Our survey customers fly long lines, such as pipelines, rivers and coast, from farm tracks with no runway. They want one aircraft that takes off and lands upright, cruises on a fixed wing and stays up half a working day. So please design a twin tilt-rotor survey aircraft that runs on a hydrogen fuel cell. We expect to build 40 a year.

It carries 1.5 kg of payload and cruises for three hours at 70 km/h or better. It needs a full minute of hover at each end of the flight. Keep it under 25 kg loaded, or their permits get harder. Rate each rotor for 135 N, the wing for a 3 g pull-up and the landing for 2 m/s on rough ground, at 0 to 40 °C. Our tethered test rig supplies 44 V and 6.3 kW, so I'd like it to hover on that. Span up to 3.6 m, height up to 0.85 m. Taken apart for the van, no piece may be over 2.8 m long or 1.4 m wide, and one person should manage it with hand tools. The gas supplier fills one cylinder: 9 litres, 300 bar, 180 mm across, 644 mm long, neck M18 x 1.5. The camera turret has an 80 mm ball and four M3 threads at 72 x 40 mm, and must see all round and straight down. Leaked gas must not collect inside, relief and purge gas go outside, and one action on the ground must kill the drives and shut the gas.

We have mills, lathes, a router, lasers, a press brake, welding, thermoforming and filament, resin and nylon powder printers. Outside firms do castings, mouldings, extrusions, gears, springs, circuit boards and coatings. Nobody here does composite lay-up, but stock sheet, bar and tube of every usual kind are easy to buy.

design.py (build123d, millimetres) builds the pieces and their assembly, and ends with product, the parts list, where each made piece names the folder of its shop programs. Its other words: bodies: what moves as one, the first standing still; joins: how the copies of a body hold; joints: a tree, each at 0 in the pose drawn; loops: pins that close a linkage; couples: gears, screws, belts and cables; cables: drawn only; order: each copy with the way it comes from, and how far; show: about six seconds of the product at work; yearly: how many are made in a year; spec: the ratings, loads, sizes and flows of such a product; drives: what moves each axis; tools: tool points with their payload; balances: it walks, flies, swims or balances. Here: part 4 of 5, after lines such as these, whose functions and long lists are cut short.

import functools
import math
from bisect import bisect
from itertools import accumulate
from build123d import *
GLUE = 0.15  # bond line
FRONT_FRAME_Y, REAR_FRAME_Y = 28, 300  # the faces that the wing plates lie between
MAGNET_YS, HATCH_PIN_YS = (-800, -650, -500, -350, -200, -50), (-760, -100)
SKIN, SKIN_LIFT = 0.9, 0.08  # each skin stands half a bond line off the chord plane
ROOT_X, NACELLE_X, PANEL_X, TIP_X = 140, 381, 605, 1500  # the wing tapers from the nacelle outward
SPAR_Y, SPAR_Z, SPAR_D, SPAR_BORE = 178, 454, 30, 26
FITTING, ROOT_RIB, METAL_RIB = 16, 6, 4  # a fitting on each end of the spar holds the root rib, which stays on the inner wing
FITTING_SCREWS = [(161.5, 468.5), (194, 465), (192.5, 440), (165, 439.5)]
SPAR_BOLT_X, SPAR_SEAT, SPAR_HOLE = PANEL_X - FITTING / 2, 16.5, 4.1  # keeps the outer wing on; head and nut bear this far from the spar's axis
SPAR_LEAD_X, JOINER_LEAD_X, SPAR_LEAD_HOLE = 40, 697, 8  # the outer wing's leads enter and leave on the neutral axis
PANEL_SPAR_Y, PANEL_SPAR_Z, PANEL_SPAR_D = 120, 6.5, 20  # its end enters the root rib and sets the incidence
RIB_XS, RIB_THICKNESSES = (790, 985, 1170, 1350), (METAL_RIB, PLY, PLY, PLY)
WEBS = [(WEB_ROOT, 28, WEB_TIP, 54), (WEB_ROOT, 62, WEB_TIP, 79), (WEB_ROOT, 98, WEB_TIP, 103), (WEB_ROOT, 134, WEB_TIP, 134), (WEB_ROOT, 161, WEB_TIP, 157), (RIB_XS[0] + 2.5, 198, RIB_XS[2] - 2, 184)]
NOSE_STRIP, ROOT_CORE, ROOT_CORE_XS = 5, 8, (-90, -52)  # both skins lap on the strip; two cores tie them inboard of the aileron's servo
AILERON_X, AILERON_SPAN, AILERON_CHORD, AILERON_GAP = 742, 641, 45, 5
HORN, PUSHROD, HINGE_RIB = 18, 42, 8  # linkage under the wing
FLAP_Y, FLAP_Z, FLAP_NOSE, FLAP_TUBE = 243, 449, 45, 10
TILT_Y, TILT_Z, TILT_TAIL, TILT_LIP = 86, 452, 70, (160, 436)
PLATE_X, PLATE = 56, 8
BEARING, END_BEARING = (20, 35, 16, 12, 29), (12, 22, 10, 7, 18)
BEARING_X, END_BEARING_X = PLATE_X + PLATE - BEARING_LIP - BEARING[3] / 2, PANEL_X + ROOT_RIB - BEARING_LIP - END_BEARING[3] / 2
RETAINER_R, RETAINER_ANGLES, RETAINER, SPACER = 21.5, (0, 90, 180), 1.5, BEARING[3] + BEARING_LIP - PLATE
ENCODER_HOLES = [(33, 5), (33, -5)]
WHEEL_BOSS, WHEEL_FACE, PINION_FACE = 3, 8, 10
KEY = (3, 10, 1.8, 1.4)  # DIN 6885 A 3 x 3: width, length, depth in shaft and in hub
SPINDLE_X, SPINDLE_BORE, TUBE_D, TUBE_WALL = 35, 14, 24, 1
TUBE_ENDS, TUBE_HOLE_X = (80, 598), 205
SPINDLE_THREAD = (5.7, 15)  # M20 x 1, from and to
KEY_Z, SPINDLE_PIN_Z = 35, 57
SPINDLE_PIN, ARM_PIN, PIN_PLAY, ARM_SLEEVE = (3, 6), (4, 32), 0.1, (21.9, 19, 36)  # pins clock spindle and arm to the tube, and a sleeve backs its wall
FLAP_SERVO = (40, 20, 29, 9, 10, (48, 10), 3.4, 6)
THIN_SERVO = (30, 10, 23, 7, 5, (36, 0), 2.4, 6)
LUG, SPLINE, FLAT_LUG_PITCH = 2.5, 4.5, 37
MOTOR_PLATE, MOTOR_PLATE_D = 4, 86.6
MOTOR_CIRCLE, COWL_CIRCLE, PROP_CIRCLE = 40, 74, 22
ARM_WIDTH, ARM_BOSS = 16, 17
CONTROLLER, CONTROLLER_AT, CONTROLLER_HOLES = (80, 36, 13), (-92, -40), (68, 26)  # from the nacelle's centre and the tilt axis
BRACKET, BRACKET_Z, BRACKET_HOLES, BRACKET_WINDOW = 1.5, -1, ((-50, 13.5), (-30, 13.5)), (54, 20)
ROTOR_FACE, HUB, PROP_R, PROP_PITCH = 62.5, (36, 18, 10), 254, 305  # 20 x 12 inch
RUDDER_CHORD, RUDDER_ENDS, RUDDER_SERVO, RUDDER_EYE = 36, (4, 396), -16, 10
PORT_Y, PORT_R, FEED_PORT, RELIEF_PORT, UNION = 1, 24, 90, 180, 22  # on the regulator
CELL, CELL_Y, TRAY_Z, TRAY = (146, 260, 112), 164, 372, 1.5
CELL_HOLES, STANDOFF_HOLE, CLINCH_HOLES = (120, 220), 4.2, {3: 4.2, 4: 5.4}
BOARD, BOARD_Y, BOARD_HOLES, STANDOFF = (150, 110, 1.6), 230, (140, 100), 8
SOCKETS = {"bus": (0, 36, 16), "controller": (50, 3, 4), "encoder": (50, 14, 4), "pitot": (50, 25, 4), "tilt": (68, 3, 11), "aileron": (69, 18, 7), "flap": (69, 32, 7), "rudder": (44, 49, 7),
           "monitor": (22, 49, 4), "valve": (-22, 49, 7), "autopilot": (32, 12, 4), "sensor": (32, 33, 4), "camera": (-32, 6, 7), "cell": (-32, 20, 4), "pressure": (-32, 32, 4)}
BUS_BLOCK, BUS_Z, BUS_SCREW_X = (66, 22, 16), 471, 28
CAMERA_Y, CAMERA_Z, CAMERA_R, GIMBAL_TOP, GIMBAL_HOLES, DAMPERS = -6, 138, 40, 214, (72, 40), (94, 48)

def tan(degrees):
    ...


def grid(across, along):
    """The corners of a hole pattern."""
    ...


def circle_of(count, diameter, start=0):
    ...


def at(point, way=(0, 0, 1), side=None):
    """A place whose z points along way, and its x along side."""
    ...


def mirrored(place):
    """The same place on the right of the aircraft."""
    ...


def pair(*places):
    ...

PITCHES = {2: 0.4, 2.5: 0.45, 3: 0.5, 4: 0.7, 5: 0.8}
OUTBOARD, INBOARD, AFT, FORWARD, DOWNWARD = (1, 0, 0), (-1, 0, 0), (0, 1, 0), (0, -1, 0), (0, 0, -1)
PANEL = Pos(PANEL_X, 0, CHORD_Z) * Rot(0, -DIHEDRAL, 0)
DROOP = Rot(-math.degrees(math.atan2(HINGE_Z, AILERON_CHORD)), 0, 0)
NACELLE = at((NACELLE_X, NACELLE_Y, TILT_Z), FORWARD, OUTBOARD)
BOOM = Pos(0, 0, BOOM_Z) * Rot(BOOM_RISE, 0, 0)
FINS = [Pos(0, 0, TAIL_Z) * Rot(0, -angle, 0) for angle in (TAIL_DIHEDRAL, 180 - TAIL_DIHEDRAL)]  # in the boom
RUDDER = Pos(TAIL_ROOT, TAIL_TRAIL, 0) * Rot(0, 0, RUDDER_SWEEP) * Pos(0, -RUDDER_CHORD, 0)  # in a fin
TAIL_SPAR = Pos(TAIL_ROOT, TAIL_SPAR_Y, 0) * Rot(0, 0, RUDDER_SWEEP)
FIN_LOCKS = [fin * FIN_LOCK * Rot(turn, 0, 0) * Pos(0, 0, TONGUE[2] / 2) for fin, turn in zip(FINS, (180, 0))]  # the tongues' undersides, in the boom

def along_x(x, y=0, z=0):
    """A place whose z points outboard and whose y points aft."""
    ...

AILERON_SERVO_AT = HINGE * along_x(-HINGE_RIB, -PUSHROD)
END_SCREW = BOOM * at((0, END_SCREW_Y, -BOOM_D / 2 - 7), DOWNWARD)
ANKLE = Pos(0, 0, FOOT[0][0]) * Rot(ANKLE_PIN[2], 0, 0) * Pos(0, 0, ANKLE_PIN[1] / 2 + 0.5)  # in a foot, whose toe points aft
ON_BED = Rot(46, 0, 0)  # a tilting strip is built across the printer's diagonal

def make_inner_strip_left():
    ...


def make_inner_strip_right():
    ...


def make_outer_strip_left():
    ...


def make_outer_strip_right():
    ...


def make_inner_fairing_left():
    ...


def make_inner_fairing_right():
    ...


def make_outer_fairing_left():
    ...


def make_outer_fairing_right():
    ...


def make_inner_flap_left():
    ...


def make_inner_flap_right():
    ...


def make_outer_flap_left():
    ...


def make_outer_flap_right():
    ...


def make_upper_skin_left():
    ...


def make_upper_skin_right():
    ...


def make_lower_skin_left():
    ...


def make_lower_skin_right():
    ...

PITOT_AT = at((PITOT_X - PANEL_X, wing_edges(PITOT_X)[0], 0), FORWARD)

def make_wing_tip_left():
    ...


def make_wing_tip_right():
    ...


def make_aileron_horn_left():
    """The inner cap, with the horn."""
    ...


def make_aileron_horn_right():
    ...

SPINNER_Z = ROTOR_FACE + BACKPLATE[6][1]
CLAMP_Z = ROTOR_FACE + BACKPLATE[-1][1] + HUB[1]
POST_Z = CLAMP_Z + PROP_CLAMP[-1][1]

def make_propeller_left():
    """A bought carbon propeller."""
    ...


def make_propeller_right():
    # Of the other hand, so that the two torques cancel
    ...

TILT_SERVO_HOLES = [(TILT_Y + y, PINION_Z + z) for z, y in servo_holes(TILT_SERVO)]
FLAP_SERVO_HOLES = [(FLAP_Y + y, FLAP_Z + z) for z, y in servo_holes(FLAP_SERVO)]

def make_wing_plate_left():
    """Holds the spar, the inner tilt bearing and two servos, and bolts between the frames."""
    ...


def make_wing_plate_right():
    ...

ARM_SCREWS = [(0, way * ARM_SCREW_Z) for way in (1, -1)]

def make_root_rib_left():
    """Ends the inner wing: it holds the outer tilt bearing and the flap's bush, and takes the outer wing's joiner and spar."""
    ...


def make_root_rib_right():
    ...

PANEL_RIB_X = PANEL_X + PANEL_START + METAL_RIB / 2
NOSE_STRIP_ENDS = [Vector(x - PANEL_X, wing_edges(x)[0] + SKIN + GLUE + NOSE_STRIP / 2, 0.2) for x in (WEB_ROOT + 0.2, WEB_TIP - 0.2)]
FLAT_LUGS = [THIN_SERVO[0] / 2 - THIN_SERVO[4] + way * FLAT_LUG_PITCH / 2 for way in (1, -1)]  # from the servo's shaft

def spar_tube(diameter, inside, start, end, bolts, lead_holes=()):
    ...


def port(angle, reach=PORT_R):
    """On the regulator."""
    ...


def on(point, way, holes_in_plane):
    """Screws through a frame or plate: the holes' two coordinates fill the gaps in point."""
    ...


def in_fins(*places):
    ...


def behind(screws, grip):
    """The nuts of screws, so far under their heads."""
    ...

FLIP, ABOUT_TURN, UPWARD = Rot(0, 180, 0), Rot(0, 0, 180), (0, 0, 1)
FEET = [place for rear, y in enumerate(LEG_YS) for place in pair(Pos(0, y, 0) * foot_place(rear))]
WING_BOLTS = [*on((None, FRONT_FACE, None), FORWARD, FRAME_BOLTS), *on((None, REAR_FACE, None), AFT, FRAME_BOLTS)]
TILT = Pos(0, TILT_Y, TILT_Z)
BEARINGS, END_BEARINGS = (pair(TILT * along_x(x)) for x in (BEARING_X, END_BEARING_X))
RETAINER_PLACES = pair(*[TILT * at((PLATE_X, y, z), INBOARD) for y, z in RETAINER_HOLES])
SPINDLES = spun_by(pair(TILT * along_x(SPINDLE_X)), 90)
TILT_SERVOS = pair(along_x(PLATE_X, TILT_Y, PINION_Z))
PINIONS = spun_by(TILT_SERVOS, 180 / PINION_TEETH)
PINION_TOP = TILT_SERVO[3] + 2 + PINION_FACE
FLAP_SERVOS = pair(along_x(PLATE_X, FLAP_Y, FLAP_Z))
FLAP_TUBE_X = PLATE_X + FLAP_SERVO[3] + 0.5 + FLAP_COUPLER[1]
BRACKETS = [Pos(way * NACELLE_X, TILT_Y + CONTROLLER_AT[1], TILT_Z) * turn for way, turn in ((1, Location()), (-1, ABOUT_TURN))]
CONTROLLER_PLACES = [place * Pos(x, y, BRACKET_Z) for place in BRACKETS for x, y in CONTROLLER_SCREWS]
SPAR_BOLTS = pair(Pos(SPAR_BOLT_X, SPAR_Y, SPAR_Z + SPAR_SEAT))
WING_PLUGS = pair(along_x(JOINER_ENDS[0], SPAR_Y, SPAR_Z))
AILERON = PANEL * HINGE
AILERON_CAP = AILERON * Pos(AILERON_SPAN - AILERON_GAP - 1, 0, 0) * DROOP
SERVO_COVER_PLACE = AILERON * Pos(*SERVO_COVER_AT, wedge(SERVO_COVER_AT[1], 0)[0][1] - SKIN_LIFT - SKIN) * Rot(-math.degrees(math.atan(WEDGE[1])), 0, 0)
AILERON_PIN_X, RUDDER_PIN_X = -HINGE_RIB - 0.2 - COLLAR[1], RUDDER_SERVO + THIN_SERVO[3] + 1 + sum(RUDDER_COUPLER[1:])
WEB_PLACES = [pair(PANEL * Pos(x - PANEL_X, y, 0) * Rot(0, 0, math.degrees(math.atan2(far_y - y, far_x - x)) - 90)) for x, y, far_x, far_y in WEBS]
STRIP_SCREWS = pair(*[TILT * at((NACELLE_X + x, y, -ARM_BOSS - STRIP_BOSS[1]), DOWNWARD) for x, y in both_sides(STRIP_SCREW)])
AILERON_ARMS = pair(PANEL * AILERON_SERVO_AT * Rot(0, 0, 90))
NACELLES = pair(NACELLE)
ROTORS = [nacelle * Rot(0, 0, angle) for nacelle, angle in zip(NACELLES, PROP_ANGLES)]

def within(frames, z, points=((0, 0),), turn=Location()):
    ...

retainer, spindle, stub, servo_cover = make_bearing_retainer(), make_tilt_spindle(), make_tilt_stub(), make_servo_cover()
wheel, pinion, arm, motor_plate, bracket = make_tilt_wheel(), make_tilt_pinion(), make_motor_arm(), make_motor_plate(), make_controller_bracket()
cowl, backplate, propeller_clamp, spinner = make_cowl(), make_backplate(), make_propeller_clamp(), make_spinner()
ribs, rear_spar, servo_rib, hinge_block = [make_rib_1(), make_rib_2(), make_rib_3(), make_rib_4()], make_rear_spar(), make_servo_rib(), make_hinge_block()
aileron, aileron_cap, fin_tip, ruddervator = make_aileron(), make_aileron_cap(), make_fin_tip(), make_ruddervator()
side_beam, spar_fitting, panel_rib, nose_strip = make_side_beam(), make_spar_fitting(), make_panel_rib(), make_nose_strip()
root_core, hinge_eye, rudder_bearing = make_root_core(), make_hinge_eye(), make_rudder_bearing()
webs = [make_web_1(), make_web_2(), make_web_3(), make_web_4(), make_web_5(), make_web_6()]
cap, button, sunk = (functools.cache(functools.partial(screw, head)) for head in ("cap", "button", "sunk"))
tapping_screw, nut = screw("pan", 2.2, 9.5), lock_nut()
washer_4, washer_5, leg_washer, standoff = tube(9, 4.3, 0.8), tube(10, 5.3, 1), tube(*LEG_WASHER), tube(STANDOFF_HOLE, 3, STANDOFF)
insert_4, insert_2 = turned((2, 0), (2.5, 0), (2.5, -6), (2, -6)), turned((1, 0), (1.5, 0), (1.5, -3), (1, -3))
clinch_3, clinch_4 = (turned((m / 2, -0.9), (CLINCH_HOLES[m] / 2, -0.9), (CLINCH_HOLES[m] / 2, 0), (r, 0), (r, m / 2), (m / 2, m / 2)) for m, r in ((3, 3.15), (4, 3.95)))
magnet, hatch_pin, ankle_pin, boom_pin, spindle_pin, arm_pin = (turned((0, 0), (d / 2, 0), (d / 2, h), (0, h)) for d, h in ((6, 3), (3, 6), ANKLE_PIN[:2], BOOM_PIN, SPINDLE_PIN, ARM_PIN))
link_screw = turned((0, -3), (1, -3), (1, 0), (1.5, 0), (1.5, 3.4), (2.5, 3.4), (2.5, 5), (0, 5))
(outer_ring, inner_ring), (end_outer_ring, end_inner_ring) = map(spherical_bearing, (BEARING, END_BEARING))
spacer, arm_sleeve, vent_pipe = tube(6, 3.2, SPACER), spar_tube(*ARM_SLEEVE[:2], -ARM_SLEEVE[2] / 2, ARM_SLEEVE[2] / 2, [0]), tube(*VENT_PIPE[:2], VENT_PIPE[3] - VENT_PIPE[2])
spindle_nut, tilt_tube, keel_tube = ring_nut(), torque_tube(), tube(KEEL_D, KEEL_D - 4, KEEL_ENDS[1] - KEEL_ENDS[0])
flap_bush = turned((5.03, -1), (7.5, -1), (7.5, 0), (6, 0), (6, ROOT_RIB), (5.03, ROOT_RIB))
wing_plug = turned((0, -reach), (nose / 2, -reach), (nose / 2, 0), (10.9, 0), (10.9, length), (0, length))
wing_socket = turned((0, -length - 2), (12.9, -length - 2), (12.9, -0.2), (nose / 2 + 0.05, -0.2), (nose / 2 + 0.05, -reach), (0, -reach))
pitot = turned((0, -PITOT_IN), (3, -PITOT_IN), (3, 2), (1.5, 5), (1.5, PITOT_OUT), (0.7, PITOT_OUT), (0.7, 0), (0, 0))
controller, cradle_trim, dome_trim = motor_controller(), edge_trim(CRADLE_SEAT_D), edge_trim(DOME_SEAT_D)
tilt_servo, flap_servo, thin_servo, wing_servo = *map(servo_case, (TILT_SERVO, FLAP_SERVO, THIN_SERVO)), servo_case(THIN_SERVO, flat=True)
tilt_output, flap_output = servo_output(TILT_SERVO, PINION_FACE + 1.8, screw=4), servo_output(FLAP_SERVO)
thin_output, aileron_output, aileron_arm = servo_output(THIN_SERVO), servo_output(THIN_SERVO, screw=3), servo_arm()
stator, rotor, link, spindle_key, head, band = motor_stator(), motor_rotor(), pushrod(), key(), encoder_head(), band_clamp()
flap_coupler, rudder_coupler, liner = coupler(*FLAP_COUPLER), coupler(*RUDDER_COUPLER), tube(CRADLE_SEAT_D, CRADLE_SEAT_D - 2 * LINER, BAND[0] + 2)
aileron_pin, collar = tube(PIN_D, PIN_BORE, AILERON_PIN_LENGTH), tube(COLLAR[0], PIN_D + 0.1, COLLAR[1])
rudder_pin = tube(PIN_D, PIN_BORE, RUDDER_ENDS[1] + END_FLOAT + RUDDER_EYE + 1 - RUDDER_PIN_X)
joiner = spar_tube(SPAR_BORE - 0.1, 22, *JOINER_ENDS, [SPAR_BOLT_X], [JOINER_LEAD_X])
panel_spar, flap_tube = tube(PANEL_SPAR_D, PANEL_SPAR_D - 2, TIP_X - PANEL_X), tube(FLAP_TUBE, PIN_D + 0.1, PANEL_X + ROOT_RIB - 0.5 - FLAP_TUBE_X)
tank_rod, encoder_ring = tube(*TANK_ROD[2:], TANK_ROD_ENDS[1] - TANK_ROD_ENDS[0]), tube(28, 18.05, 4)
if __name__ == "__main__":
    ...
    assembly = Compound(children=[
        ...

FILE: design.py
        *[place * ruddervator for place in in_fins(RUDDER * Pos(sum(RUDDER_ENDS) / 2, 0, 0))],  # Ruddervator
        *[place * rudder_pin for place in in_fins(RUDDER * along_x(RUDDER_PIN_X))],  # Rudder pin
        Pos(PLATE_X, 0, 0) * make_wing_plate_left(),  # Left wing plate-1
        Pos(-PLATE_X, 0, 0) * make_wing_plate_right(),  # Right wing plate-1
        *[place * washer_5 for place in WING_BOLTS],  # Wing washer
        *[place * Pos(0, 0, 1) * cap(5, 20) for place in WING_BOLTS],  # Wing bolt
        *[place * outer_ring for place in BEARINGS],  # Bearing outer ring
        *[place * inner_ring for place in BEARINGS],  # Bearing inner ring
        *[place * end_outer_ring for place in END_BEARINGS],  # End bearing outer ring
        *[place * end_inner_ring for place in END_BEARINGS],  # End bearing inner ring
        *[place * spacer for place in RETAINER_PLACES],  # Retainer spacer
        *[place * retainer for place in pair(TILT * Pos(PLATE_X - SPACER - RETAINER / 2, 0, 0))],  # Bearing retainer
        *[place * Pos(0, 0, SPACER + RETAINER) * button(3, 14) for place in RETAINER_PLACES],  # Retainer screw
        *[place * tilt_servo for place in TILT_SERVOS],  # Tilt servo
        *[place * tilt_output for place in PINIONS],  # Tilt servo shaft
        *[place * cap(4, 10) for place in pair(*on((PLATE_X - LUG, None, None), INBOARD, TILT_SERVO_HOLES))],  # Tilt servo screw
        *[place * Pos(0, 0, PINION_TOP - PINION_FACE) * pinion for place in PINIONS],  # Tilt pinion
        *[place * Pos(0, 0, PINION_TOP) * washer_4 for place in PINIONS],  # Pinion washer
        *[place * Pos(0, 0, PINION_TOP + 0.8) * button(4, 8) for place in PINIONS],  # Pinion screw
        *[place * Pos(0, 0, BEARING_X + BEARING[2] / 2 - SPINDLE_X) * wheel for place in SPINDLES],  # Tilt wheel
        *[place * spindle for place in SPINDLES],  # Tilt spindle
        *[place * Pos(BEARING[0] / 2 - KEY[2], 0, KEY_Z) * spindle_key for place in SPINDLES],  # Spindle key
        *[place * Pos(0, 0, BEARING_X - BEARING[2] / 2 - 6 - SPINDLE_X) * spindle_nut for place in SPINDLES],  # Spindle nut
        *[place * along_x(SPINDLE_BORE / 2 + 0.1, 0, SPINDLE_PIN_Z) * spindle_pin for place in SPINDLES],  # Spindle pin
        *[place * Pos(0, 0, 0.7) * encoder_ring for place in SPINDLES],  # Encoder ring
        *[place * head for place in pair(TILT * along_x(PLATE_X))],  # Encoder head
        *[place * button(3, 8) for place in pair(*[TILT * at((PLATE_X - 3, y, z), INBOARD) for y, z in ENCODER_HOLES])],  # Encoder screw
        *[place * tilt_tube for place in pair(TILT * along_x(TUBE_ENDS[0]))],  # Torque tube
        *[place * stub for place in pair(TILT * along_x(TUBE_ENDS[1]))],  # Tilt stub
        *[place * arm for place in pair(TILT * Pos(NACELLE_X, 0, 0))],  # Motor arm
        *[place * arm_sleeve for place in pair(TILT * Pos(NACELLE_X, 0, 0))],  # Arm sleeve
        *[place * arm_pin for place in pair(TILT * Pos(NACELLE_X, 0, -ARM_PIN[1] / 2))],  # Arm pin
        *[place * motor_plate for place in NACELLES],  # Motor plate
        *[place * sunk(4, 16) for place in within(NACELLES, MOTOR_PLATE, ARM_SCREWS)],  # Arm screw
        *[place * cowl for place in NACELLES],  # Cowl
        *[place * button(3, 6) for place in within(NACELLES, MOTOR_PLATE + 2, circle_of(3, COWL_CIRCLE, 90))],  # Cowl screw
        *[place * stator for place in within(NACELLES, MOTOR_PLATE)],  # Motor stator
        *[place * rotor for place in within(ROTORS, MOTOR_PLATE)],  # Motor rotor
        *[place * cap(4, 10) for place in within(NACELLES, 0, circle_of(4, MOTOR_CIRCLE, 45), FLIP)],  # Motor screw
        *[place * bracket for place in BRACKETS],  # Controller bracket
        *[place * button(3, 8) for place in pair(*[TILT * at((NACELLE_X - ARM_WIDTH / 2 - BRACKET, y, z), INBOARD) for y, z in BRACKET_HOLES])],  # Bracket screw
        *[place * Pos(CONTROLLER_AT[0], 0, BRACKET_Z - BRACKET) * controller for place in BRACKETS],  # Motor controller
        *[place * clinch_3 for place in CONTROLLER_PLACES],  # Controller nut
        *[place * cap(3, 16) for place in behind(CONTROLLER_PLACES, BRACKET + CONTROLLER[2])],  # Controller screw
        ON_BED.inverse() * make_inner_strip_left(),  # Left inner strip-1
        ON_BED.inverse() * make_inner_strip_right(),  # Right inner strip-1
        ON_BED.inverse() * make_outer_strip_left(),  # Left outer strip-1
        ON_BED.inverse() * make_outer_strip_right(),  # Right outer strip-1
        *[place * button(3, 10) for place in STRIP_SCREWS],  # Strip screw
        *[place * backplate for place in within(ROTORS, ROTOR_FACE)],  # Backplate
        ROTORS[0] * Pos(0, 0, CLAMP_Z - HUB[1] / 2) * make_propeller_left(),  # Left propeller-1
        ROTORS[1] * Pos(0, 0, CLAMP_Z - HUB[1] / 2) * make_propeller_right(),  # Right propeller-1
        *[place * propeller_clamp for place in within(ROTORS, CLAMP_Z)],  # Propeller clamp
        *[place * cap(4, 35) for place in within(ROTORS, CLAMP_Z + 4, circle_of(4, PROP_CIRCLE, 45))],  # Propeller screw
        *[place * spinner for place in within(ROTORS, SPINNER_Z)],  # Spinner
        *[place * cap(4, 12) for place in within(ROTORS, POST_Z + 5)],  # Spinner screw
        Pos(0, SPAR_Y, SPAR_Z) * spar_tube(SPAR_D, SPAR_BORE, GLUE - PANEL_X, PANEL_X - GLUE, (SPAR_BOLT_X, -SPAR_BOLT_X), (SPAR_LEAD_X, -SPAR_LEAD_X)),  # Main spar-1
        Location() * make_inner_fairing_left(),  # Left inner fairing-1
        Location() * make_inner_fairing_right(),  # Right inner fairing-1
        Location() * make_outer_fairing_left(),  # Left outer fairing-1
        Location() * make_outer_fairing_right(),  # Right outer fairing-1
        *[place * spar_fitting for place in pair(Pos(SPAR_BOLT_X, 0, 0))],  # Spar fitting
        *[place * button(4, 40) for place in SPAR_BOLTS],  # Spar bolt
        *[place * nut for place in behind(SPAR_BOLTS, 2 * SPAR_SEAT)],  # Spar nut
        *[place * flap_servo for place in FLAP_SERVOS],  # Flap servo
        *[place * flap_output for place in FLAP_SERVOS],  # Flap servo shaft
        *[place * cap(3, 10) for place in pair(*on((PLATE_X - LUG, None, None), INBOARD, FLAP_SERVO_HOLES))],  # Flap servo screw
        *[place * Pos(0, 0, FLAP_SERVO[3] + 0.5) * flap_coupler for place in FLAP_SERVOS],  # Flap coupler
        *[place * flap_tube for place in pair(along_x(FLAP_TUBE_X, FLAP_Y, FLAP_Z))],  # Flap tube
        Location() * make_inner_flap_left(),  # Left inner flap-1
        Location() * make_inner_flap_right(),  # Right inner flap-1
        Location() * make_outer_flap_left(),  # Left outer flap-1
        Location() * make_outer_flap_right(),  # Right outer flap-1
        Pos(PANEL_X, 0, 0) * make_root_rib_left(),  # Left root rib-1
        Pos(-PANEL_X, 0, 0) * make_root_rib_right(),  # Right root rib-1
        *[place * flap_bush for place in pair(along_x(PANEL_X, FLAP_Y, FLAP_Z))],  # Flap bush
        *[place * sunk(3, 16) for place in pair(*on((PANEL_X + ROOT_RIB, None, None), OUTBOARD, FITTING_SCREWS))],  # Root rib screw
        *[place * wing_socket for place in WING_PLUGS],  # Wing socket
        *[place * wing_plug for place in WING_PLUGS],  # Wing plug
        *[Pos(0, SPAR_Y, SPAR_Z) * turn * joiner for turn in (Location(), FLIP)],  # Joiner
        *[place * panel_spar for place in pair(PANEL * along_x(0.5, PANEL_SPAR_Y, PANEL_SPAR_Z))],  # Panel spar
        *[place * panel_rib for place in pair(PANEL * Pos(PANEL_RIB_X - PANEL_X, 0, 0))],  # Panel rib
        *[place * ribs[0] for place in pair(PANEL * Pos(RIB_XS[0] - PANEL_X, 0, 0))],  # Rib 1
        *[place * ribs[1] for place in pair(PANEL * Pos(RIB_XS[1] - PANEL_X, 0, 0))],  # Rib 2
        *[place * ribs[2] for place in pair(PANEL * Pos(RIB_XS[2] - PANEL_X, 0, 0))],  # Rib 3
        *[place * ribs[3] for place in pair(PANEL * Pos(RIB_XS[3] - PANEL_X, 0, 0))],  # Rib 4
        *[place * webs[0] for place in WEB_PLACES[0]],  # Web 1
        *[place * webs[1] for place in WEB_PLACES[1]],  # Web 2
        *[place * webs[2] for place in WEB_PLACES[2]],  # Web 3
        *[place * webs[3] for place in WEB_PLACES[3]],  # Web 4
        *[place * webs[4] for place in WEB_PLACES[4]],  # Web 5
        *[place * webs[5] for place in WEB_PLACES[5]],  # Web 6
        *[place * nose_strip for place in pair(PANEL * at(NOSE_STRIP_ENDS[0], NOSE_STRIP_ENDS[1] - NOSE_STRIP_ENDS[0]))],  # Nose strip
        *[place * root_core for place in pair(*[AILERON * Pos(x, 0, 0) for x in ROOT_CORE_XS])],  # Root core
        *[place * hinge_eye for place in pair(AILERON * Pos(AILERON_SPAN / 2, 0, 0))],  # Hinge eye
        *[place * rear_spar for place in pair(AILERON * Pos(AILERON_SPAN / 2, 0, 0))],  # Rear spar
        PANEL * Pos(0, 0, SKIN_LIFT) * make_upper_skin_left(),  # Left upper skin-1
        mirrored(PANEL) * Pos(0, 0, SKIN_LIFT) * make_upper_skin_right(),  # Right upper skin-1
        PANEL * Pos(0, 0, -SKIN_LIFT) * make_lower_skin_left(),  # Left lower skin-1
        mirrored(PANEL) * Pos(0, 0, -SKIN_LIFT) * make_lower_skin_right(),  # Right lower skin-1
        PANEL * make_wing_tip_left(),  # Left wing tip-1
        mirrored(PANEL) * make_wing_tip_right(),  # Right wing tip-1

        *[place * pitot for place in pair(PANEL * PITOT_AT)],  # Pitot probe
        *[place * servo_rib for place in pair(AILERON * Pos(-HINGE_RIB / 2, 0, 0))],  # Servo rib
        *[place * hinge_block for place in pair(AILERON * Pos(AILERON_SPAN + HINGE_RIB / 2, 0, 0))],  # Hinge block
        *[place * wing_servo for place in pair(PANEL * AILERON_SERVO_AT)],  # Aileron servo
        *[place * aileron_output for place in AILERON_ARMS],  # Aileron servo shaft
        *[place * aileron_arm for place in AILERON_ARMS],  # Aileron servo arm
        *[place * Pos(0, 0, THIN_SERVO[3] + 6) * button(3, 6) for place in AILERON_ARMS],  # Servo arm screw
        *[place * servo_cover for place in (SERVO_COVER_PLACE, mirrored(SERVO_COVER_PLACE) * ABOUT_TURN)],  # Servo cover
        *[place * tapping_screw for place in pair(*[PANEL * AILERON_SERVO_AT * along_x(LUG / 2, y, HINGE_RIB / 2) for y in FLAT_LUGS])],  # Aileron servo screw
        *[place * aileron for place in pair(AILERON * Pos(AILERON_SPAN / 2, 0, 0) * DROOP)],  # Aileron
        *[place * aileron_cap for place in (AILERON_CAP, mirrored(AILERON_CAP) * FLIP)],  # Aileron cap
        AILERON * make_aileron_horn_left(),  # Left aileron horn-1
        mirrored(AILERON) * make_aileron_horn_right(),  # Right aileron horn-1
        *[place * insert_2 for place in pair(AILERON * along_x(AILERON_GAP, 0, -HORN))],  # Horn insert
        *[place * aileron_pin for place in pair(AILERON * along_x(AILERON_PIN_X))],  # Aileron pin
        *[place * collar for place in pair(AILERON * along_x(AILERON_PIN_X))],  # Aileron collar
        *[place * link for place in pair(AILERON * along_x(AILERON_GAP + 1.7, 0, -HORN))],  # Pushrod
        *[place * link_screw for place in pair(*[AILERON * along_x(AILERON_GAP, y, -HORN) for y in (-PUSHROD, 0)])],  # Link screw
    ])


# ======== Product

SIDES = ("Left", "Right")
CHARCOAL, LIGHT, BLUE, BLACK = "#38383a paint", "#cfd0d2 paint", "#2f7fd6 paint", "#1c1c1d paint"
NYLON, ALLOY, STRONG_ALLOY, PLYWOOD = "PA12", "aluminium 6061-T6", "aluminium 7075-T6", "plywood"


def made(material, finish, *names, **more):
    return {name: {"folder": name.lower().replace(" ", "_"), "material": material, "finish": finish, **more} for name in names}


def handed(*names):
    return [f"{side} {name}" for name in names for side in SIDES]


def standard(size, *names):
    return {name: {"bought": size} for name in names}


def bought(what, finish, material, **grams):
    """One unit; its parts are named with their masses."""
    return {name.replace("_", " "): {"bought": what, "finish": finish, "material": material, "grams": mass} for name, mass in grams.items()}


def spot(place, *point):
    return tuple((place * Pos(*point)).position) if point else tuple(place.position)


def heading(place, way):
    return tuple((place * Pos(*way)).position - place.position)


def threads(size, points, start, end, male=False, pitch=None):
    return [{"male": male, "d": size, "pitch": pitch or PITCHES[size], "from": [x, y, start], "to": [x, y, end]} for x, y in points]


CARBON = ("#202022 plastic", "carbon fibre")
WEB_NAMES = [f"Web {k + 1}" for k in range(len(WEBS))]
pieces = {
    **made("PC", CHARCOAL, "Belly", "Hatch", "Fin skin A", "Fin skin B", "Servo cover", *handed("side panel", "upper skin", "lower skin")),
    **made(NYLON, CHARCOAL, "Saddle middle", "Saddle rear", "Upper pod end", "Lower pod end"),
    **made(NYLON, BLACK, "Foot", *handed("front leg", "rear leg")),
    **made(NYLON, CHARCOAL, "Nose cone", "Tail cone", "Fin tip", "Cowl", "Spinner", "Aileron cap", *handed("inner fairing", "outer fairing", "inner flap", "outer flap", "aileron horn")),
    **made(NYLON, LIGHT, "Saddle front", *handed("inner strip", "outer strip", "wing tip")),
    **made(NYLON, BLUE, "Tail cap"),
    **made(NYLON, "dark grey plastic", "Camera seat", "Exhaust duct", "Boom socket", "Servo rib", "Hinge block", "Hinge eye", "Rudder bearing", "Inner fin rib"),
    **made("ABS", CHARCOAL, "Aileron", "Ruddervator"),
    **made(PLYWOOD, "plywood", "Nose frame", "Stop frame", "Front cradle", "Rear cradle", "Leg frame", "Front frame", "Rear frame", "Side beam", "Rail", "Avionics shelf", "Battery shelf",
           "Rib 2", "Rib 3", "Rib 4", "Outer fin rib"),
    **made("spruce", "spruce", "Rear spar", "Nose strip"),
    **made("foam", "white plastic", *WEB_NAMES, "Root core"),
    **made("rubber", "black rubber", "Sole"),
    **made(ALLOY, "aluminium", "Motor arm", "Motor plate", "Propeller clamp", "Bearing retainer", "Panel rib", "Rib 1", *handed("wing plate")),
    **made(ALLOY, "black aluminium", "Leg mount", "Spar fitting", *handed("root rib")),
    **made(ALLOY, "#2f7fd6 aluminium", "Backplate"),
    **made(STRONG_ALLOY, "aluminium", "Tilt stub"),
    **made(STRONG_ALLOY, "aluminium", "Tilt spindle", threads=threads(20, [(0, 0)], *SPINDLE_THREAD, True, 1)),
    **made("aluminium 5052-H32", "aluminium", "Cell tray", "Controller bracket"),
    **made("alloy steel 42CrMo4", "blackened steel", "Tilt pinion"),
    **made(STRONG_ALLOY, "dark grey aluminium", "Tilt wheel"),
    **made("FR4", "green", "Power board"),
    **bought("roll-wrapped carbon tube 30 x 26 with plies at 45 degrees, cut and drilled to order", *CARBON, Main_spar=325),
    **bought("ground carbon tube 26 x 22, cut and drilled to order", *CARBON, Joiner=75),
    **bought("roll-wrapped carbon tube 24 x 22, cut and drilled to order", *CARBON, Torque_tube=58),
    **bought("carbon tube 20 x 18", *CARBON, Panel_spar=83),
    **bought("carbon tube 10 x 6", *CARBON, Flap_tube=41),
    **bought("pultruded carbon tube 10 x 6", *CARBON, Keel_tube=31),
    **bought("carbon tube 10 x 8", *CARBON, Tail_spar=19),
    **bought("pultruded carbon tube 8 x 4", *CARBON, Tank_rod=24),
    **bought("ground carbon tube 22 x 19, cut and drilled to order", *CARBON, Arm_sleeve=5),
    **bought("pultruded carbon tube 6 x 4, 665 long", *CARBON, Aileron_pin=16),
    **bought("pultruded carbon tube 6 x 4, 391 long", *CARBON, Rudder_pin=9.5),
    **bought("carbon tube 100 x 98, cut and drilled to order", CHARCOAL, CARBON[1], Boom=409),
    **bought("carbon propeller 20 x 12, clockwise", BLACK, CARBON[1], Left_propeller=70),
    **bought("carbon propeller 20 x 12, anticlockwise", BLACK, CARBON[1], Right_propeller=70),
    **bought("brushless outrunner motor 80 x 45 with its own fan, 220 rpm/V, 44 V, 3600 W for five minutes and 5500 W peak, with two ball bearings", "dark grey paint", "aluminium",
             Motor_stator=470, Motor_rotor=310),
    **bought("field-oriented motor controller 44 V 150 A with finned heat sink", "black aluminium", "aluminium", Motor_controller=130),
    **bought("brushless servo 65 x 30, 8.4 V, 6 N m at 5 A, 270 degrees, 25-tooth spline", "black aluminium", "aluminium", Tilt_servo=156, Tilt_servo_shaft=4),
    **bought("digital servo 40 x 20, 8.4 V, 3 N m at 2.5 A, 25-tooth spline", "black aluminium", "aluminium", Flap_servo=64, Flap_servo_shaft=1),
    **bought("thin digital servo 30 x 10, 8.4 V, 1.1 N m at 1 A, metal gears, flat lugs", "black aluminium", "aluminium", Aileron_servo=27, Aileron_servo_shaft=1),
    **bought("servo arm 18 mm, 25-tooth spline, M2 eye", "black aluminium", "aluminium", Aileron_servo_arm=1.3),
    **bought("thin digital servo 30 x 10, 8.4 V, 1.1 N m at 1 A, 25-tooth spline", "black aluminium", "aluminium", Rudder_servo=27, Rudder_servo_shaft=1),
    **bought("servo shaft coupler, 25-tooth spline to 6 mm", "aluminium", "aluminium", Flap_coupler=3),
    **bought("servo shaft coupler, 25-tooth spline to 6 mm shank", "aluminium", "aluminium", Rudder_coupler=2.5),
    **bought("pushrod with two eyes, 42 mm", "brass", "brass", Pushrod=2),
    **bought("hardened shoulder screw 3 x 3.4, M2", "blackened steel", "alloy steel", Link_screw=0.5),
    **bought("absolute magnetic ring encoder 28 mm, 5 V", "black plastic", "plastic", Encoder_ring=8, Encoder_head=4),
    **bought("slotted ring nut M20 x 1, 28 x 6", "blackened steel", "steel", Spindle_nut=13),
    **bought("parallel key DIN 6885 A 3 x 3 x 10", "steel", "steel", Spindle_key=0.7),
    **bought("flanged polymer bush 10 x 12 x 7", "beige plastic", "acetal (POM)", Flap_bush=0.5),
    **bought("spherical plain bearing GE20C 20 x 35 x 16, PTFE-lined", "steel", "bearing steel", Bearing_outer_ring=32, Bearing_inner_ring=26),
    **bought("spherical plain bearing GE12C 12 x 22 x 10, PTFE-lined", "steel", "bearing steel", End_bearing_outer_ring=8, End_bearing_inner_ring=7),
    **bought("spacer 6 x 3.2 x 5", "aluminium", "aluminium", Retainer_spacer=0.3),
    **bought("plain collar 6 x 10 x 4", "aluminium", "aluminium", Aileron_collar=0.5),
    **bought("large washer ISO 7093, 5.3 x 15 x 1.2", "zinc steel", "steel", Leg_washer=1.5),
    **bought("pronged tee nut M3", "zinc steel", "steel", Tee_nut=0.5),
    **bought("keyed blind-mate socket, 7 ways, 3 A", "black plastic", "plastic", Wing_socket=5),
    **bought("keyed blind-mate plug, 7 ways, 3 A", "black plastic", "plastic", Wing_plug=5),
    **bought("two-axis camera turret with gimbal motors, encoders and dampers, 8.4 V 6 W", BLACK, "aluminium", Gimbal_base=90, Gimbal_yoke=90, Camera_ball=220),
    **bought("wound carbon hydrogen cylinder 9 L, 300 bar, 180 x 644", *CARBON, Hydrogen_cylinder=3200),
    **bought("hydrogen regulator 300 to 0.5 bar with fill port, burst disc, normally closed solenoid valve and pressure sensor", "aluminium", "aluminium", Regulator=300),
    **bought("self-sealing quick coupling for hydrogen, M10 x 1 to 6 mm hose", "aluminium", "aluminium", Hose_coupling=8),
    **bought("union M10 x 1 to 8 mm hose", "aluminium", "aluminium", Relief_union=5),
    **bought("aluminium tube 10 x 9", "black aluminium", "aluminium", Vent_pipe=1.5),
    **bought("hydrogen sensor 0 to 4 percent, 5 V, CAN", "black plastic", "plastic", Hydrogen_sensor=6),
    **bought("EPDM edge trim for 6 mm panels, 210 long", "black rubber", "rubber", Cradle_trim=6.5),
    **bought("EPDM edge trim for 6 mm panels, 175 long", "black rubber", "rubber", Dome_trim=5.5),
    **bought("EPDM strip 14 x 2.3", "black rubber", "rubber", Band_liner=20),
    **bought("air-cooled PEM fuel cell 800 W with fan, purge valve and control board", "dark grey plastic", "plastic", Fuel_cell=1400),
    **bought("step-up converter and charger 24-41 V to 50 V, 800 W, with enable input", "black aluminium", "aluminium", Converter=220),
    **bought("lithium polymer battery 12S 44 V 4 Ah 60 C, with protection board, thermistor and CAN monitor", "blue plastic", "plastic", Battery=1300),
    **bought("anti-spark arming socket with loop plug and interlock contacts, 250 A", "red plastic", "plastic", Arming_socket=25, Arming_plug=15),
    **bought("two-way holder with bolt-down fuses 58 V, 250 A and 30 A", "black plastic", "plastic", Main_fuse=38),
    **bought("power distribution block 58 V 250 A, covered, with two motor ways fused at 125 A and one way at 10 A", "black plastic", "plastic", Distribution_block=45),
    **bought("autopilot with two inertial units and barometer, 5 V 3 W", "orange plastic", "plastic", Autopilot=75),
    **bought("satellite receiver with compass and patch aerial, 5 V", "white plastic", "plastic", Satellite_receiver=45),
    **bought("data radio 2.4 GHz with two aerials, 5 V 2 W", "aluminium", "aluminium", Radio=35),
    **bought("pitot probe with digital airspeed sensor, 5 V", "stainless steel", "stainless steel", Pitot_probe=6),
    **bought("spring-loaded T-bolt band clamp 12 mm, 190 to 205", "stainless steel", "stainless steel", Band_clamp=48),
    **bought("hook-and-loop battery strap 20 mm", "black fabric", "fabric", Battery_strap=8),
    **standard("MAGNET 6x3", "Hatch magnet"),
    **standard("ISO2338 3x6", "Hatch pin", "Spindle pin"),
    **standard("ISO2338 5x20", "Ankle pin"),
    **standard("ISO2338 5x8", "Boom pin"),
    **standard("ISO2338 4x32", "Arm pin"),
    **standard("INSERT M4x6", "Pod end insert", "Fin insert"),
    **standard("INSERT M2x3", "Horn insert"),
    **standard("CLINCH M3", "Controller nut"),
    **standard("CLINCH M4", "Tray nut"),
    **standard("STANDOFF M3x8", "Standoff"),
    **standard("ISO4026 M4x8", "Pod end screw"),
    **standard("ISO7089 M5", "Wing washer"),
    **standard("ISO7089 M4", "Pinion washer", "Flange washer"),
    **standard("ISO10511 M4", "Flange nut", "Spar nut"),
    **standard("ISO10642 M3x16", "Root rib screw"),
    **standard("ISO10642 M4x16", "Arm screw"),
    **standard("TAPPING 2.2x9.5", "Rudder servo screw", "Aileron servo screw"),
    **standard("ISO7380 M3x6", "Board screw", "Cowl screw", "Servo arm screw"),
    **standard("ISO7380 M3x8", "Avionics screw", "Converter screw", "Encoder screw", "Bracket screw"),
    **standard("ISO7380 M3x10", "Strip screw"),
    **standard("ISO7380 M3x14", "Unit screw", "Saddle screw", "Retainer screw"),
    **standard("ISO7380 M4x8", "Cell screw", "Pinion screw", "Fin screw"),
    **standard("ISO7380 M4x14", "Tray screw"),
    **standard("ISO10642 M4x25", "Socket bolt"),
    **standard("ISO7380 M4x16", "Mount screw"),
    **standard("ISO7380 M4x40", "Spar bolt"),
    **standard("ISO4762 M3x10", "Flap servo screw"),
    **standard("ISO4762 M3x16", "Controller screw"),
    **standard("ISO4762 M3x35", "Gimbal screw"),
    **standard("ISO4762 M4x10", "Tilt servo screw", "Motor screw"),
    **standard("ISO4762 M4x12", "Spinner screw"),
    **standard("ISO4762 M4x35", "Propeller screw"),
    **standard("ISO4762 M5x20", "Wing bolt"),
    **standard("ISO7380 M5x35", "Leg bolt"),
}
for name, listed in {
    "Motor stator": threads(4, circle_of(4, MOTOR_CIRCLE, 45), 0, 6),
    "Motor rotor": threads(4, circle_of(4, PROP_CIRCLE, 45), ROTOR_FACE - MOTOR_PLATE, ROTOR_FACE - MOTOR_PLATE - 13),
    "Tee nut": threads(3, [(0, 0)], 0.8, -2.8),
    "Tilt servo shaft": threads(4, [(0, 0)], PINION_TOP - 0.2, PINION_TOP - 10.2),
    "Aileron servo arm": threads(2, [(0, -HORN)], THIN_SERVO[3] + 6, THIN_SERVO[3] + 2),
    "Aileron servo shaft": threads(3, [(0, 0)], THIN_SERVO[3] + SPLINE, THIN_SERVO[3] + SPLINE - 10),
    "Link screw": threads(2, [(0, 0)], 0, -3, True),
    "Spindle nut": threads(20, [(0, 0)], 0, 6, pitch=1),
    "Gimbal base": threads(3, grid(*GIMBAL_HOLES), GIMBAL_TOP - CAMERA_Z, GIMBAL_TOP - CAMERA_Z - 9),
    "Hydrogen cylinder": threads(18, [(0, 0)], 0, 24, pitch=1.5),
    "Regulator": threads(18, [(0, 0)], 0, 16, True, 1.5) + [{"male": False, "d": 10, "pitch": 1, "from": spot(port(a)), "to": spot(port(a), 0, 0, -9)} for a in (FEED_PORT, RELIEF_PORT)],
    **dict.fromkeys(("Hose coupling", "Relief union"), threads(10, [(0, 0)], 0, -8, True, 1)),
    "Fuel cell": threads(4, grid(*CELL_HOLES), 0, -9),
    "Distribution block": threads(3, grid(2 * BUS_SCREW_X, 0), 0, 6),
}.items():
    pieces[name]["threads"] = listed
pieces["Band clamp"]["flexible"] = True


def some(name, first, last=None):
    return [f"{name}-{k}" for k in range(first, (last or first) + 1)]


def put(copies, way=UPWARD, travel=40, **more):
    return {"put": [copies] if isinstance(copies, str) else copies, "from": list(way), "travel": travel, **more}


def group(name, *steps_aside):
    return {"group": name, "steps": list(steps_aside)}


def joined(how, to, *copies):
    return [[copy, to, how] for copy in copies]


class Side:
    """Names, points and directions of one side, given as on the left."""

    def __init__(self, index):
        self.index, self.name, self.fin = index, SIDES[index].lower(), BOOM * FINS[index]

    def __call__(self, piece):
        return f"{piece}-{self.index + 1}" if piece[0].isupper() else f"{SIDES[self.index]} {piece}-1"

    def all(self, *names):
        return [self(name) for name in names]

    def each(self, piece, count):
        return some(piece, self.index * count + 1, (self.index + 1) * count)

    def turn(self, vector):
        x, y, z = vector
        return [round(v, 3) for v in (-x if self.index else x, y, z)]

    def body(self, name):
        return name if name == "frame" else f"{self.name} {name}"


LEFT, RIGHT = BOTH = Side(0), Side(1)


def bodies(s):
    arm_screw, horn_screw = s.each("Link screw", 2)
    return {
        s.body("tilt"): [*s.all("Tilt spindle", "Spindle key", "Spindle pin", "Tilt wheel", "Spindle nut", "Encoder ring", "Torque tube", "Tilt stub", "Motor arm", "Arm sleeve", "Arm pin", "Motor plate",
                                "Cowl", "Motor stator", "Controller bracket", "Motor controller", "inner strip", "outer strip", "Bearing inner ring", "End bearing inner ring"),
                         *s.each("Arm screw", 2), *s.each("Cowl screw", 3), *s.each("Motor screw", 4), *s.each("Bracket screw", 2), *s.each("Controller nut", 4), *s.each("Controller screw", 4),
                         *s.each("Strip screw", 2)],
        s.body("pinion"): s.all("Tilt servo shaft", "Tilt pinion", "Pinion washer", "Pinion screw"),
        s.body("propeller"): [*s.all("Motor rotor", "Backplate", "propeller", "Propeller clamp", "Spinner", "Spinner screw"), *s.each("Propeller screw", 4)],
        s.body("flap"): s.all("Flap servo shaft", "Flap coupler", "Flap tube", "inner flap", "outer flap"),
        s.body("aileron arm"): [*s.all("Aileron servo shaft", "Aileron servo arm", "Servo arm screw"), arm_screw],
        s.body("pushrod"): [s("Pushrod")],
        s.body("aileron"): [*s.all("Aileron", "Aileron cap", "aileron horn", "Horn insert", "Aileron pin", "Aileron collar"), horn_screw],
        s.body("ruddervator"): s.all("Rudder servo shaft", "Rudder coupler", "Ruddervator", "Rudder pin"),
    }


def joints(s):
    def hinge(name, parent, point, axis, limits=None):
        return {"name": s.body(name), "type": "hinge", "on": s.body(parent), "moves": s.body(name), "at": s.turn(point), "axis": axis, **({"range": limits} if limits else {})}

    along = [v * (-1 if s.index else 1) for v in s.turn(heading(AILERON, OUTBOARD))]
    return [
        hinge("tilt", "frame", (NACELLE_X, TILT_Y, TILT_Z), INBOARD, [0, 120]),
        hinge("pinion", "frame", spot(PINIONS[0], 0, 0, PINION_TOP), INBOARD),
        hinge("propeller", "tilt", spot(NACELLE, 0, 0, ROTOR_FACE), AFT if s.index else FORWARD),
        hinge("flap", "frame", (NACELLE_X, FLAP_Y, FLAP_Z), INBOARD, [0, 90]),
        hinge("aileron arm", "frame", spot(AILERON, 0, -PUSHROD, 0), along, [-20, 20]),
        hinge("pushrod", "aileron arm", spot(AILERON, AILERON_GAP, -PUSHROD, -HORN), along),
        hinge("aileron", "frame", spot(AILERON), along),
        hinge("ruddervator", "frame", spot(LEFT.fin * RUDDER), [round(v, 5) for v in heading(s.fin * RUDDER, OUTBOARD)], [-25, 25]),
    ]


def drives(s):
    return [
        {"joint": s.body("tilt"), "by": s.all("Tilt servo", "Tilt servo shaft"), "rated": 4, "peak": 10, "speed": 90},
        {"joint": s.body("propeller"), "by": s.all("Motor stator", "Motor rotor"), "rated": 4, "peak": 5.6, "speed": 46000},
        {"joint": s.body("flap"), "by": s.all("Flap servo", "Flap servo shaft"), "rated": 1, "peak": 3, "speed": 300},
        {"joint": s.body("aileron arm"), "by": s.all("Aileron servo", "Aileron servo shaft"), "rated": 0.4, "peak": 1.1, "speed": 400},
        {"joint": s.body("ruddervator"), "by": s.all("Rudder servo", "Rudder servo shaft"), "rated": 0.4, "peak": 1.1, "speed": 400},
    ]


RIBS = ("Rib 1", "Rib 2", "Rib 3", "Rib 4")


def joins(s):
    return [
        *joined("glue", "Main spar-1", *s.all("wing plate", "inner fairing", "outer fairing", "Spar fitting", "Wing socket")),
        *joined("press", s("wing plate"), s("Bearing outer ring")),
        *joined("press", s("root rib"), *s.all("End bearing outer ring", "Flap bush")),
        *joined("glue", s("Torque tube"), *s.all("Tilt spindle", "Spindle pin", "Tilt stub", "Motor arm", "Arm sleeve")),
        *joined("glue", s("Motor arm"), s("Arm pin")),
        *joined("press", s("Controller bracket"), *s.each("Controller nut", 4)),
        *joined("glue", s("Tilt spindle"), s("Encoder ring")),  # a weak retaining compound that lets go by hand
        *joined("press", s("Tilt spindle"), s("Spindle key")),
        *joined("glue", s("Propeller clamp"), s("Spinner screw")),  # thread locker, as on every machine screw and ring nut that has no lock nut
        *joined("glue", s("Flap tube"), *s.all("Flap coupler", "inner flap", "outer flap")),
        *joined("press", s("Flap coupler"), s("Flap servo shaft")),  # a spline pushed on by hand; the root rib keeps it on
        *joined("glue", s("Joiner"), *s.all("Panel rib", "Rib 1", "Wing plug")),
        *joined("glue", s("Panel spar"), *s.all("Panel rib", *RIBS, "wing tip")),
        *[join for skin in s.all("upper skin", "lower skin")
          for join in joined("glue", skin, *s.all("Panel rib", *RIBS, *WEB_NAMES, "Nose strip", "Rear spar", "Servo rib", "Hinge block", "wing tip"), *s.each("Root core", 2))],
        *joined("glue", s("upper skin"), s("lower skin")),
        *joined("glue", s("Rear spar"), s("Hinge eye")),
        *joined("glue", s("wing tip"), s("Pitot probe")),
        *joined("glue", s("Aileron"), *s.all("Aileron cap", "aileron horn")),
        *joined("glue", s("Aileron pin"), *s.all("aileron horn", "Aileron collar")),
        *joined("press", s("aileron horn"), s("Horn insert")),  # knurled and melted in
        *joined("glue", s("lower skin"), s("Servo cover")),  # taped all round
        *joined("glue", s("Tail spar"), *s.all("Inner fin rib", "Outer fin rib", "Fin tip")),
        *[join for skin in s.all("Fin skin A", "Fin skin B") for join in joined("glue", skin, *s.all("Inner fin rib", "Outer fin rib", "Fin tip"))],
        *joined("glue", s("Fin skin A"), s("Fin skin B")),
        *joined("press", s("Inner fin rib"), s("Fin insert")),  # knurled and melted in
        *joined("glue", s("side panel"), "Front frame-1", "Rear frame-1"),
        *joined("glue", s("Side beam"), "Front cradle-1", "Rear cradle-1", "Leg frame-1", "Front frame-1", "Rear frame-1"),
        *joined("glue", s("Ruddervator"), *s.all("Rudder coupler", "Rudder pin")),
        *joined("press", s("Rudder coupler"), s("Rudder servo shaft")),  # a spline pushed on by hand; the rudder bearing keeps it on
    ]


def wing_groups(s):
    """What is built aside for one side of the wing."""
    out, inward, hinge = s.turn(OUTBOARD), s.turn(INBOARD), s.turn(heading(AILERON, OUTBOARD))
    span, normal, back, under = s.turn(heading(PANEL, OUTBOARD)), s.turn(heading(PANEL, UPWARD)), [-v for v in hinge], s.turn(heading(PANEL, DOWNWARD))
    return [
        group(s.body("drive"), put(s("wing plate")), put(s.all("Bearing outer ring", "Bearing inner ring"), inward), put(s.each("Retainer spacer", 3), inward), put(s("Bearing retainer"), inward),
              put(s.each("Retainer screw", 3), inward), put(s("Encoder head"), inward), put(s.each("Encoder screw", 2), inward),
              put(s.all("Tilt servo", "Tilt servo shaft"), inward), put(s.each("Tilt servo screw", 4), inward, 60),
              put(s.all("Flap servo", "Flap servo shaft"), inward), put(s.each("Flap servo screw", 4), inward, 60),
              put(s("Tilt pinion"), out), put(s("Pinion washer"), out), put(s("Pinion screw"), out)),
        group(s.body("bracket"), put(s("Controller bracket")), put(s.each("Controller nut", 4))),
        group(s.body("power unit"), put(s("Motor arm")), put(s("Motor plate"), FORWARD), put(s.each("Arm screw", 2), FORWARD), put(s("Cowl"), FORWARD), put(s.each("Cowl screw", 3), FORWARD, 70),
              put(s.all("Motor stator", "Motor rotor"), FORWARD, 60), put(s.each("Motor screw", 4), AFT, 150), put("@" + s.body("bracket"), inward, 60), put(s.each("Bracket screw", 2), inward, 140)),
        group(s.body("tilt unit"), put(s("Torque tube")), put(s("Arm sleeve"), out, 250), put("@" + s.body("power unit"), out, 360), put(s("Arm pin"), UPWARD, 60), put(s("inner strip"), inward, 320),
              put(s("outer strip"), out, 240), put(s.each("Strip screw", 2), DOWNWARD), put(s("Motor controller"), DOWNWARD, 60), put(s.each("Controller screw", 4), DOWNWARD, 60),
              put(s("Tilt spindle"), inward), put(s("Spindle pin"), AFT, 100), put(s("Tilt stub"), out), put(s("Spindle key"), AFT, 100), put(s("Tilt wheel"), inward, 50)),
        group(s.body("flap unit"), put(s("Flap tube")), put(s("inner flap"), inward, 320), put(s("outer flap"), out, 250), put(s("Flap coupler"), inward)),
        group(s.body("wing end"), put(s("root rib")), put(s.all("End bearing outer ring", "End bearing inner ring"), inward), put(s("Flap bush"), inward)),
        group(s.body("wing frame"), put(s("Panel rib")), put(s("Joiner"), out, 160), put(s("Wing plug"), inward), put(s("Panel spar"), span, 30),
              *[put(s(rib), span, TIP_X - x + 20) for rib, x in zip(RIBS, RIB_XS)]),
        group(s.body("aileron drive"), put(s.all("Aileron servo", "Aileron servo shaft")), put(s("Aileron servo arm"), hinge), put(s("Servo arm screw"), hinge)),
        group(s.body("aileron unit"), put(s("Aileron")), put(s("aileron horn"), back), put(s("Horn insert"), hinge, 12), put(s("Aileron cap"), hinge)),
        group(s.body("panel"), put(s("lower skin")), put("@" + s.body("wing frame"), normal, 60), put(s.all(*WEB_NAMES, "Nose strip") + s.each("Root core", 2), normal, 60),
              *[put(piece, normal, 60) for piece in s.all("Rear spar", "Hinge eye", "Servo rib", "Hinge block")], put("@" + s.body("aileron unit"), s.turn(heading(AILERON, AFT)), 80),
              put(s("Aileron pin"), hinge, 780), put(s("Aileron collar"), back, 10), put(s("upper skin"), normal, 60), put("@" + s.body("aileron drive"), under), put(s.each("Aileron servo screw", 2), under),
              put(s("Pushrod"), hinge, 20), put(s.each("Link screw", 2), hinge, 20), put(s("Servo cover"), DOWNWARD), put(s("wing tip"), span), put(s("Pitot probe"), FORWARD)),
    ]


def wing_steps(s):
    out, inward = s.turn(OUTBOARD), s.turn(INBOARD)
    return [
        put(s("inner fairing"), out, 480), put(s("outer fairing"), out, 240), put(s("Spar fitting"), out), put(s("Wing socket"), out, 170),
        put("@" + s.body("tilt unit"), out, 600), put(s("Spindle nut"), inward, 20), put(s("Encoder ring"), inward, 20), put("@" + s.body("flap unit"), out, 560),
        put("@" + s.body("wing end"), out), put(s.each("Root rib screw", 4), out),
    ]


def outer_steps(s):
    spar, hinge, normal = heading(s.fin * TAIL_SPAR, OUTBOARD), heading(s.fin * RUDDER, OUTBOARD), heading(s.fin, UPWARD)
    under = heading(BOOM * FIN_LOCKS[s.index], UPWARD)
    return [
        put("@" + s.body("panel"), s.turn(OUTBOARD), 160), put(s("Spar bolt"), UPWARD, 70), put(s("Spar nut"), DOWNWARD),
        put(s.all("Rudder servo", "Rudder servo shaft"), hinge, 50), put(s("Rudder coupler"), hinge), put(s("Rudder bearing"), hinge), put(s.each("Rudder servo screw", 2), hinge),
        group(s.body("rudder unit"), put(s("Ruddervator")), put(s("Rudder pin"), hinge, 400)),
        put("@" + s.body("rudder unit"), hinge, 420),
        group(s.body("fin frame"), put(s("Inner fin rib")), put(s("Fin insert"), under), put(s("Tail spar"), spar, 60), put(s("Outer fin rib"), spar, 80)),
        group(s.body("fin"), put(s("Fin skin B")), put("@" + s.body("fin frame"), normal), put(s("Fin skin A"), normal), put(s("Fin tip"), spar)),
        put("@" + s.body("fin"), spar, 480), put(s("Fin screw"), under),
        put(s("Backplate"), FORWARD), put(s("propeller"), FORWARD), put(s("Propeller clamp"), FORWARD), put(s.each("Propeller screw", 4), FORWARD, 100),
        put(s("Spinner"), FORWARD, 90), put(s("Spinner screw"), FORWARD),
    ]


ALONG_BOOM, MAGNET_PAIRS = heading(BOOM, AFT), 2 * len(MAGNET_YS)
LEGS = [f"{name}-1" for name in handed("front leg", "rear leg")]
order = [
    put("Belly-1"),
    group("cradles", put("Front cradle-1"), put(some("Tank rod", 1, 2), AFT, 120), put("Rear cradle-1", AFT), put("Stop frame-1", FORWARD), put([*some("Cradle trim", 1, 2), "Dome trim-1"], UPWARD, 100)),
    group("leg frame", put("Leg frame-1"), put("Leg mount-1", FORWARD), put(some("Mount screw", 1, 2), AFT), put("Dome trim-2", UPWARD, 100)),
    group("rear frame", put("Rear frame-1"), put(some("Tee nut", 9, 12), FORWARD), put("Leg mount-2", FORWARD), put(some("Mount screw", 3, 4), AFT), put(["Arming socket-1", "Arming plug-1"], AFT),
          put("Main fuse-1", AFT), put(some("Unit screw", 1, 4), AFT), put("Boom socket-1", AFT), put(some("Socket bolt", 1, 4), FORWARD), put(some("Flange washer", 1, 4), AFT, 110),
          put(some("Flange nut", 1, 4), AFT, 110), put("Battery shelf-1", AFT)),
    group("keel", put("@leg frame"), put(some("Keel tube", 1, 2), AFT), put("Front frame-1", AFT, 300), put(some("Side beam", 1, 2), AFT, 600), put("Exhaust duct-1", AFT, 220), put("@rear frame", AFT)),
    group("shelf", put("Avionics shelf-1"), put(some("Tee nut", 1, 8), DOWNWARD)),
    *[put(piece, UPWARD, 300) for piece in ("Nose frame-1", "@cradles", "Camera seat-1", some("Vent pipe", 1, 2), "@keel", "@shelf")],
    put(some("Rail", 1, 2), UPWARD, 60), put(some("Hatch magnet", 1, MAGNET_PAIRS)), put("Nose cone-1", FORWARD),
    put(["Autopilot-1", "Satellite receiver-1", "Radio-1"], UPWARD, 100), put(some("Avionics screw", 1, 8), UPWARD, 100),
    put(["Gimbal base-1", "Gimbal yoke-1", "Camera ball-1"], DOWNWARD), put(some("Gimbal screw", 1, 4), UPWARD, 280),
    put(LEGS, DOWNWARD), put(some("Leg washer", 1, 8), DOWNWARD), put(some("Leg bolt", 1, 8), DOWNWARD),
    *[put(f"{name}-{k + 1}", heading(foot * ANKLE, DOWNWARD), 20) for k, foot in enumerate(FEET) for name in ("Ankle pin", "Foot")], put(some("Sole", 1, 4), DOWNWARD),
    group("supply", put("Cell tray-1"), put(some("Standoff", 1, 8), DOWNWARD), put(some("Tray nut", 1, 2), AFT, 8), put(some("Tray nut", 3, 4), FORWARD, 8), put("Fuel cell-1", DOWNWARD),
          put(some("Cell screw", 1, 4)), put(["Converter-1", "Power board-1"]), put([*some("Converter screw", 1, 4), *some("Board screw", 1, 4)])),
    put("@supply", UPWARD, 280), put(some("Tray screw", 1, 2), FORWARD), put(some("Tray screw", 3, 4), AFT, 100),
    put(some("Tee nut", 13, 14), FORWARD), put(some("Tee nut", 15, 18), AFT),
    put("Hydrogen sensor-1", FORWARD), put(some("Unit screw", 5, 6), FORWARD), put("Distribution block-1", FORWARD), put(some("Unit screw", 7, 8), AFT, 100),
    put("Battery-1", AFT, 120), {"put": ["Battery strap-1"], "in_place": "tied"},
    put("Boom-1", ALONG_BOOM, 110), put("Boom pin-1", OUTBOARD, 70), put("Boom pin-2", INBOARD, 70),
    *wing_groups(LEFT), *wing_groups(RIGHT),
    put("Left side panel-1", OUTBOARD), put("Right side panel-1", INBOARD),
    group("wing centre", put("Saddle middle-1"), *[put("@" + s.body("drive"), DOWNWARD, 200) for s in BOTH], put("Main spar-1", OUTBOARD, 760), *wing_steps(LEFT), *wing_steps(RIGHT)),
    put("@wing centre", UPWARD, 220),
    put(some("Wing washer", 1, 2), FORWARD), put(some("Wing bolt", 1, 2), FORWARD, 60), put(some("Wing washer", 3, 4), AFT, 100), put(some("Wing bolt", 3, 4), AFT, 100),
    # The wing's leads are plugged in while the saddle's covers are off
    {"put": ["Saddle front-1"], "path": [[0, -48, 0], [0, 0, 220]]}, {"put": ["Saddle rear-1"], "path": [[0, 32, 0], [0, 0, 220]]},
    put(some("Saddle screw", 1, 2), AFT, 30), put(some("Saddle screw", 3, 4), FORWARD, 60),
    group("pod end", put("Lower pod end-1"), put("Upper pod end-1"), put("Pod end insert-1", heading(END_SCREW, UPWARD))),
    put("@pod end", ALONG_BOOM, 820), put("Pod end screw-1", heading(END_SCREW, UPWARD)), put("Tail cone-1", ALONG_BOOM), put("Tail cap-1", ALONG_BOOM),
    put("Boom pin-3", OUTBOARD), put("Boom pin-4", INBOARD),
    *outer_steps(LEFT), *outer_steps(RIGHT),
    group("tank", put("Hydrogen cylinder-1"), put("Regulator-1", AFT), put("Hose coupling-1"), put("Relief union-1", INBOARD)),
    {"put": ["@tank"], "path": [[0, 0, 56], [0, -45, 0], [0, 0, 220]]}, {"put": some("Band liner", 1, 2), "in_place": "wound"}, {"put": some("Band clamp", 1, 2), "in_place": "opened"},
    group("hatch", put("Hatch-1"), put(some("Rail", 3, 4), DOWNWARD), put([*some("Hatch magnet", MAGNET_PAIRS + 1, 2 * MAGNET_PAIRS), *some("Hatch pin", 1, 4)], DOWNWARD)),
    put("@hatch", UPWARD, 200),
]

# Supply rails
#   44 V bus, 143 A in the hover, 174 A with the payload and 245 A for seconds at full thrust: 12S battery -> 250 A fuse -> arming plug -> distribution block, in 8 AWG silicone lead with bolted lugs.
#       The stack (24 to 41 V, 30 A) charges through the converter (50 V, 16 A) and the 30 A fuse, on the battery's side of the plug.
#       Pulling the plug parts both sources from the block: all drives lose power, the board with them, and so the gas valve shuts. Its interlock contacts also stop the converter.
#       The block fuses each motor at 125 A and the power board at 10 A.
#   8.4 V, 5 A, five times, from the power board: each tilt servo (5 A); each side's flap, aileron and ruddervator (2.5 + 1 + 1 A, each behind a resettable fuse); camera and gas valve (1 A, fused likewise).
#   5 V, 5 A, from the power board, set to 5.2 V for the harness's drop: autopilot, satellite receiver and radio; and each CAN lead behind a resettable fuse of 0.16 A.
# Drives and sensors
#   Each motor: 68 A in the hover, 119 A at full thrust, 131 A peak; three 12 AWG phases from its controller, which has two 10 AWG leads and a CAN lead through the hollow tilt spindle.
#   Each servo: its own driver, and a three-core lead from the board with the autopilot's pulse: 20 AWG for tilt, 22 for flaps, 26 for the rest.
#   Gas valve: a low-side switch on the board, which the autopilot opens on the hydrogen sensor's alarm. Autopilot: a 15-core harness under the cylinder. The remote motor cut comes by the radio.
# Gas: a feed hose with a loop and a self-sealing coupling; burst disc and purge each have a hose that runs unbroken to the outside, sealed into its vent pipe with neutral silicone.
# Leads are sleeved where they pass an edge. The motor leads plug into the controller through its bay; the outer wing's plug meets its socket inside the spar
MAIN, HEAVY, PHASE, FEED, SERVO_LEAD, HARNESS = 6.5, 5.5, 4.5, 3.5, 2.5, 4
TILT_CORE, FLAP_CORE, CORE, FEED_HOSE, RELIEF_HOSE, PURGE_HOSE = 1.8, 1.5, 1.15, 6, 8, 4
RED_LEAD, BLACK_LEAD, GREY_LEAD = "red rubber", "black rubber", "grey rubber"


def lead(diameter, finish, *corners, side=LEFT, turning=None):
    """Straight runs between corners, which are rounded to over three diameters. From corner number turning on, it tilts with the nacelle."""
    points, through = [Vector(corner) for corner in corners], []
    ways = [(b - a).normalized() for a, b in zip(points, points[1:])]
    for k, point in enumerate(points):
        come, go = ways[max(k - 1, 0)], ways[min(k, len(ways) - 1)]
        back = 3.2 * diameter * tan(come.get_angle(go) / 2)
        for place, way in ((point - come * back, come), (point + go * back, go)):
            if not through or (place - last).length > 0.5:
                through.append([side.body("tilt" if turning and k >= turning else "frame"), side.turn(place), side.turn(way)])
                last = place
    return {"d": diameter, "finish": finish, "through": through}


def cores(run, core=CORE):
    """A servo's lead as its three wires: plus, minus and pulse."""
    wires = [{"d": core, "finish": finish, "through": []} for finish in (RED_LEAD, BLACK_LEAD, "orange rubber")]
    across, before = Vector(OUTBOARD), Vector(UPWARD)
    for name, place, way in run["through"]:
        if before.cross(Vector(way)).length > 1e-6:
            across, before = across.rotate(Axis((0, 0, 0), before.cross(Vector(way))), before.get_angle(Vector(way))), Vector(way)
        for wire, point in zip(wires, circle_of(3, 1.18 * core)):
            wire["through"].append([name, LEFT.turn(spot(at(place, way, across), *point, 0)), way])
    return wires


def plugged(name, dx=0):
    """The mouth of a socket on the power board."""
    x, y, height = SOCKETS[name]
    return Vector(x + dx, BOARD_Y + y, TRAY_Z + STANDOFF + BOARD[2] + height)


def rising(name, z, dx=0):
    mouth = plugged(name, dx)
    return mouth, (mouth.X, mouth.Y, z)


def from_block(x):
    """Out of the distribution block, and down under the spar."""
    return (x, REAR_FRAME_Y - BUS_BLOCK[2], BUS_Z), (x, 260, BUS_Z), (x, 205, 420)
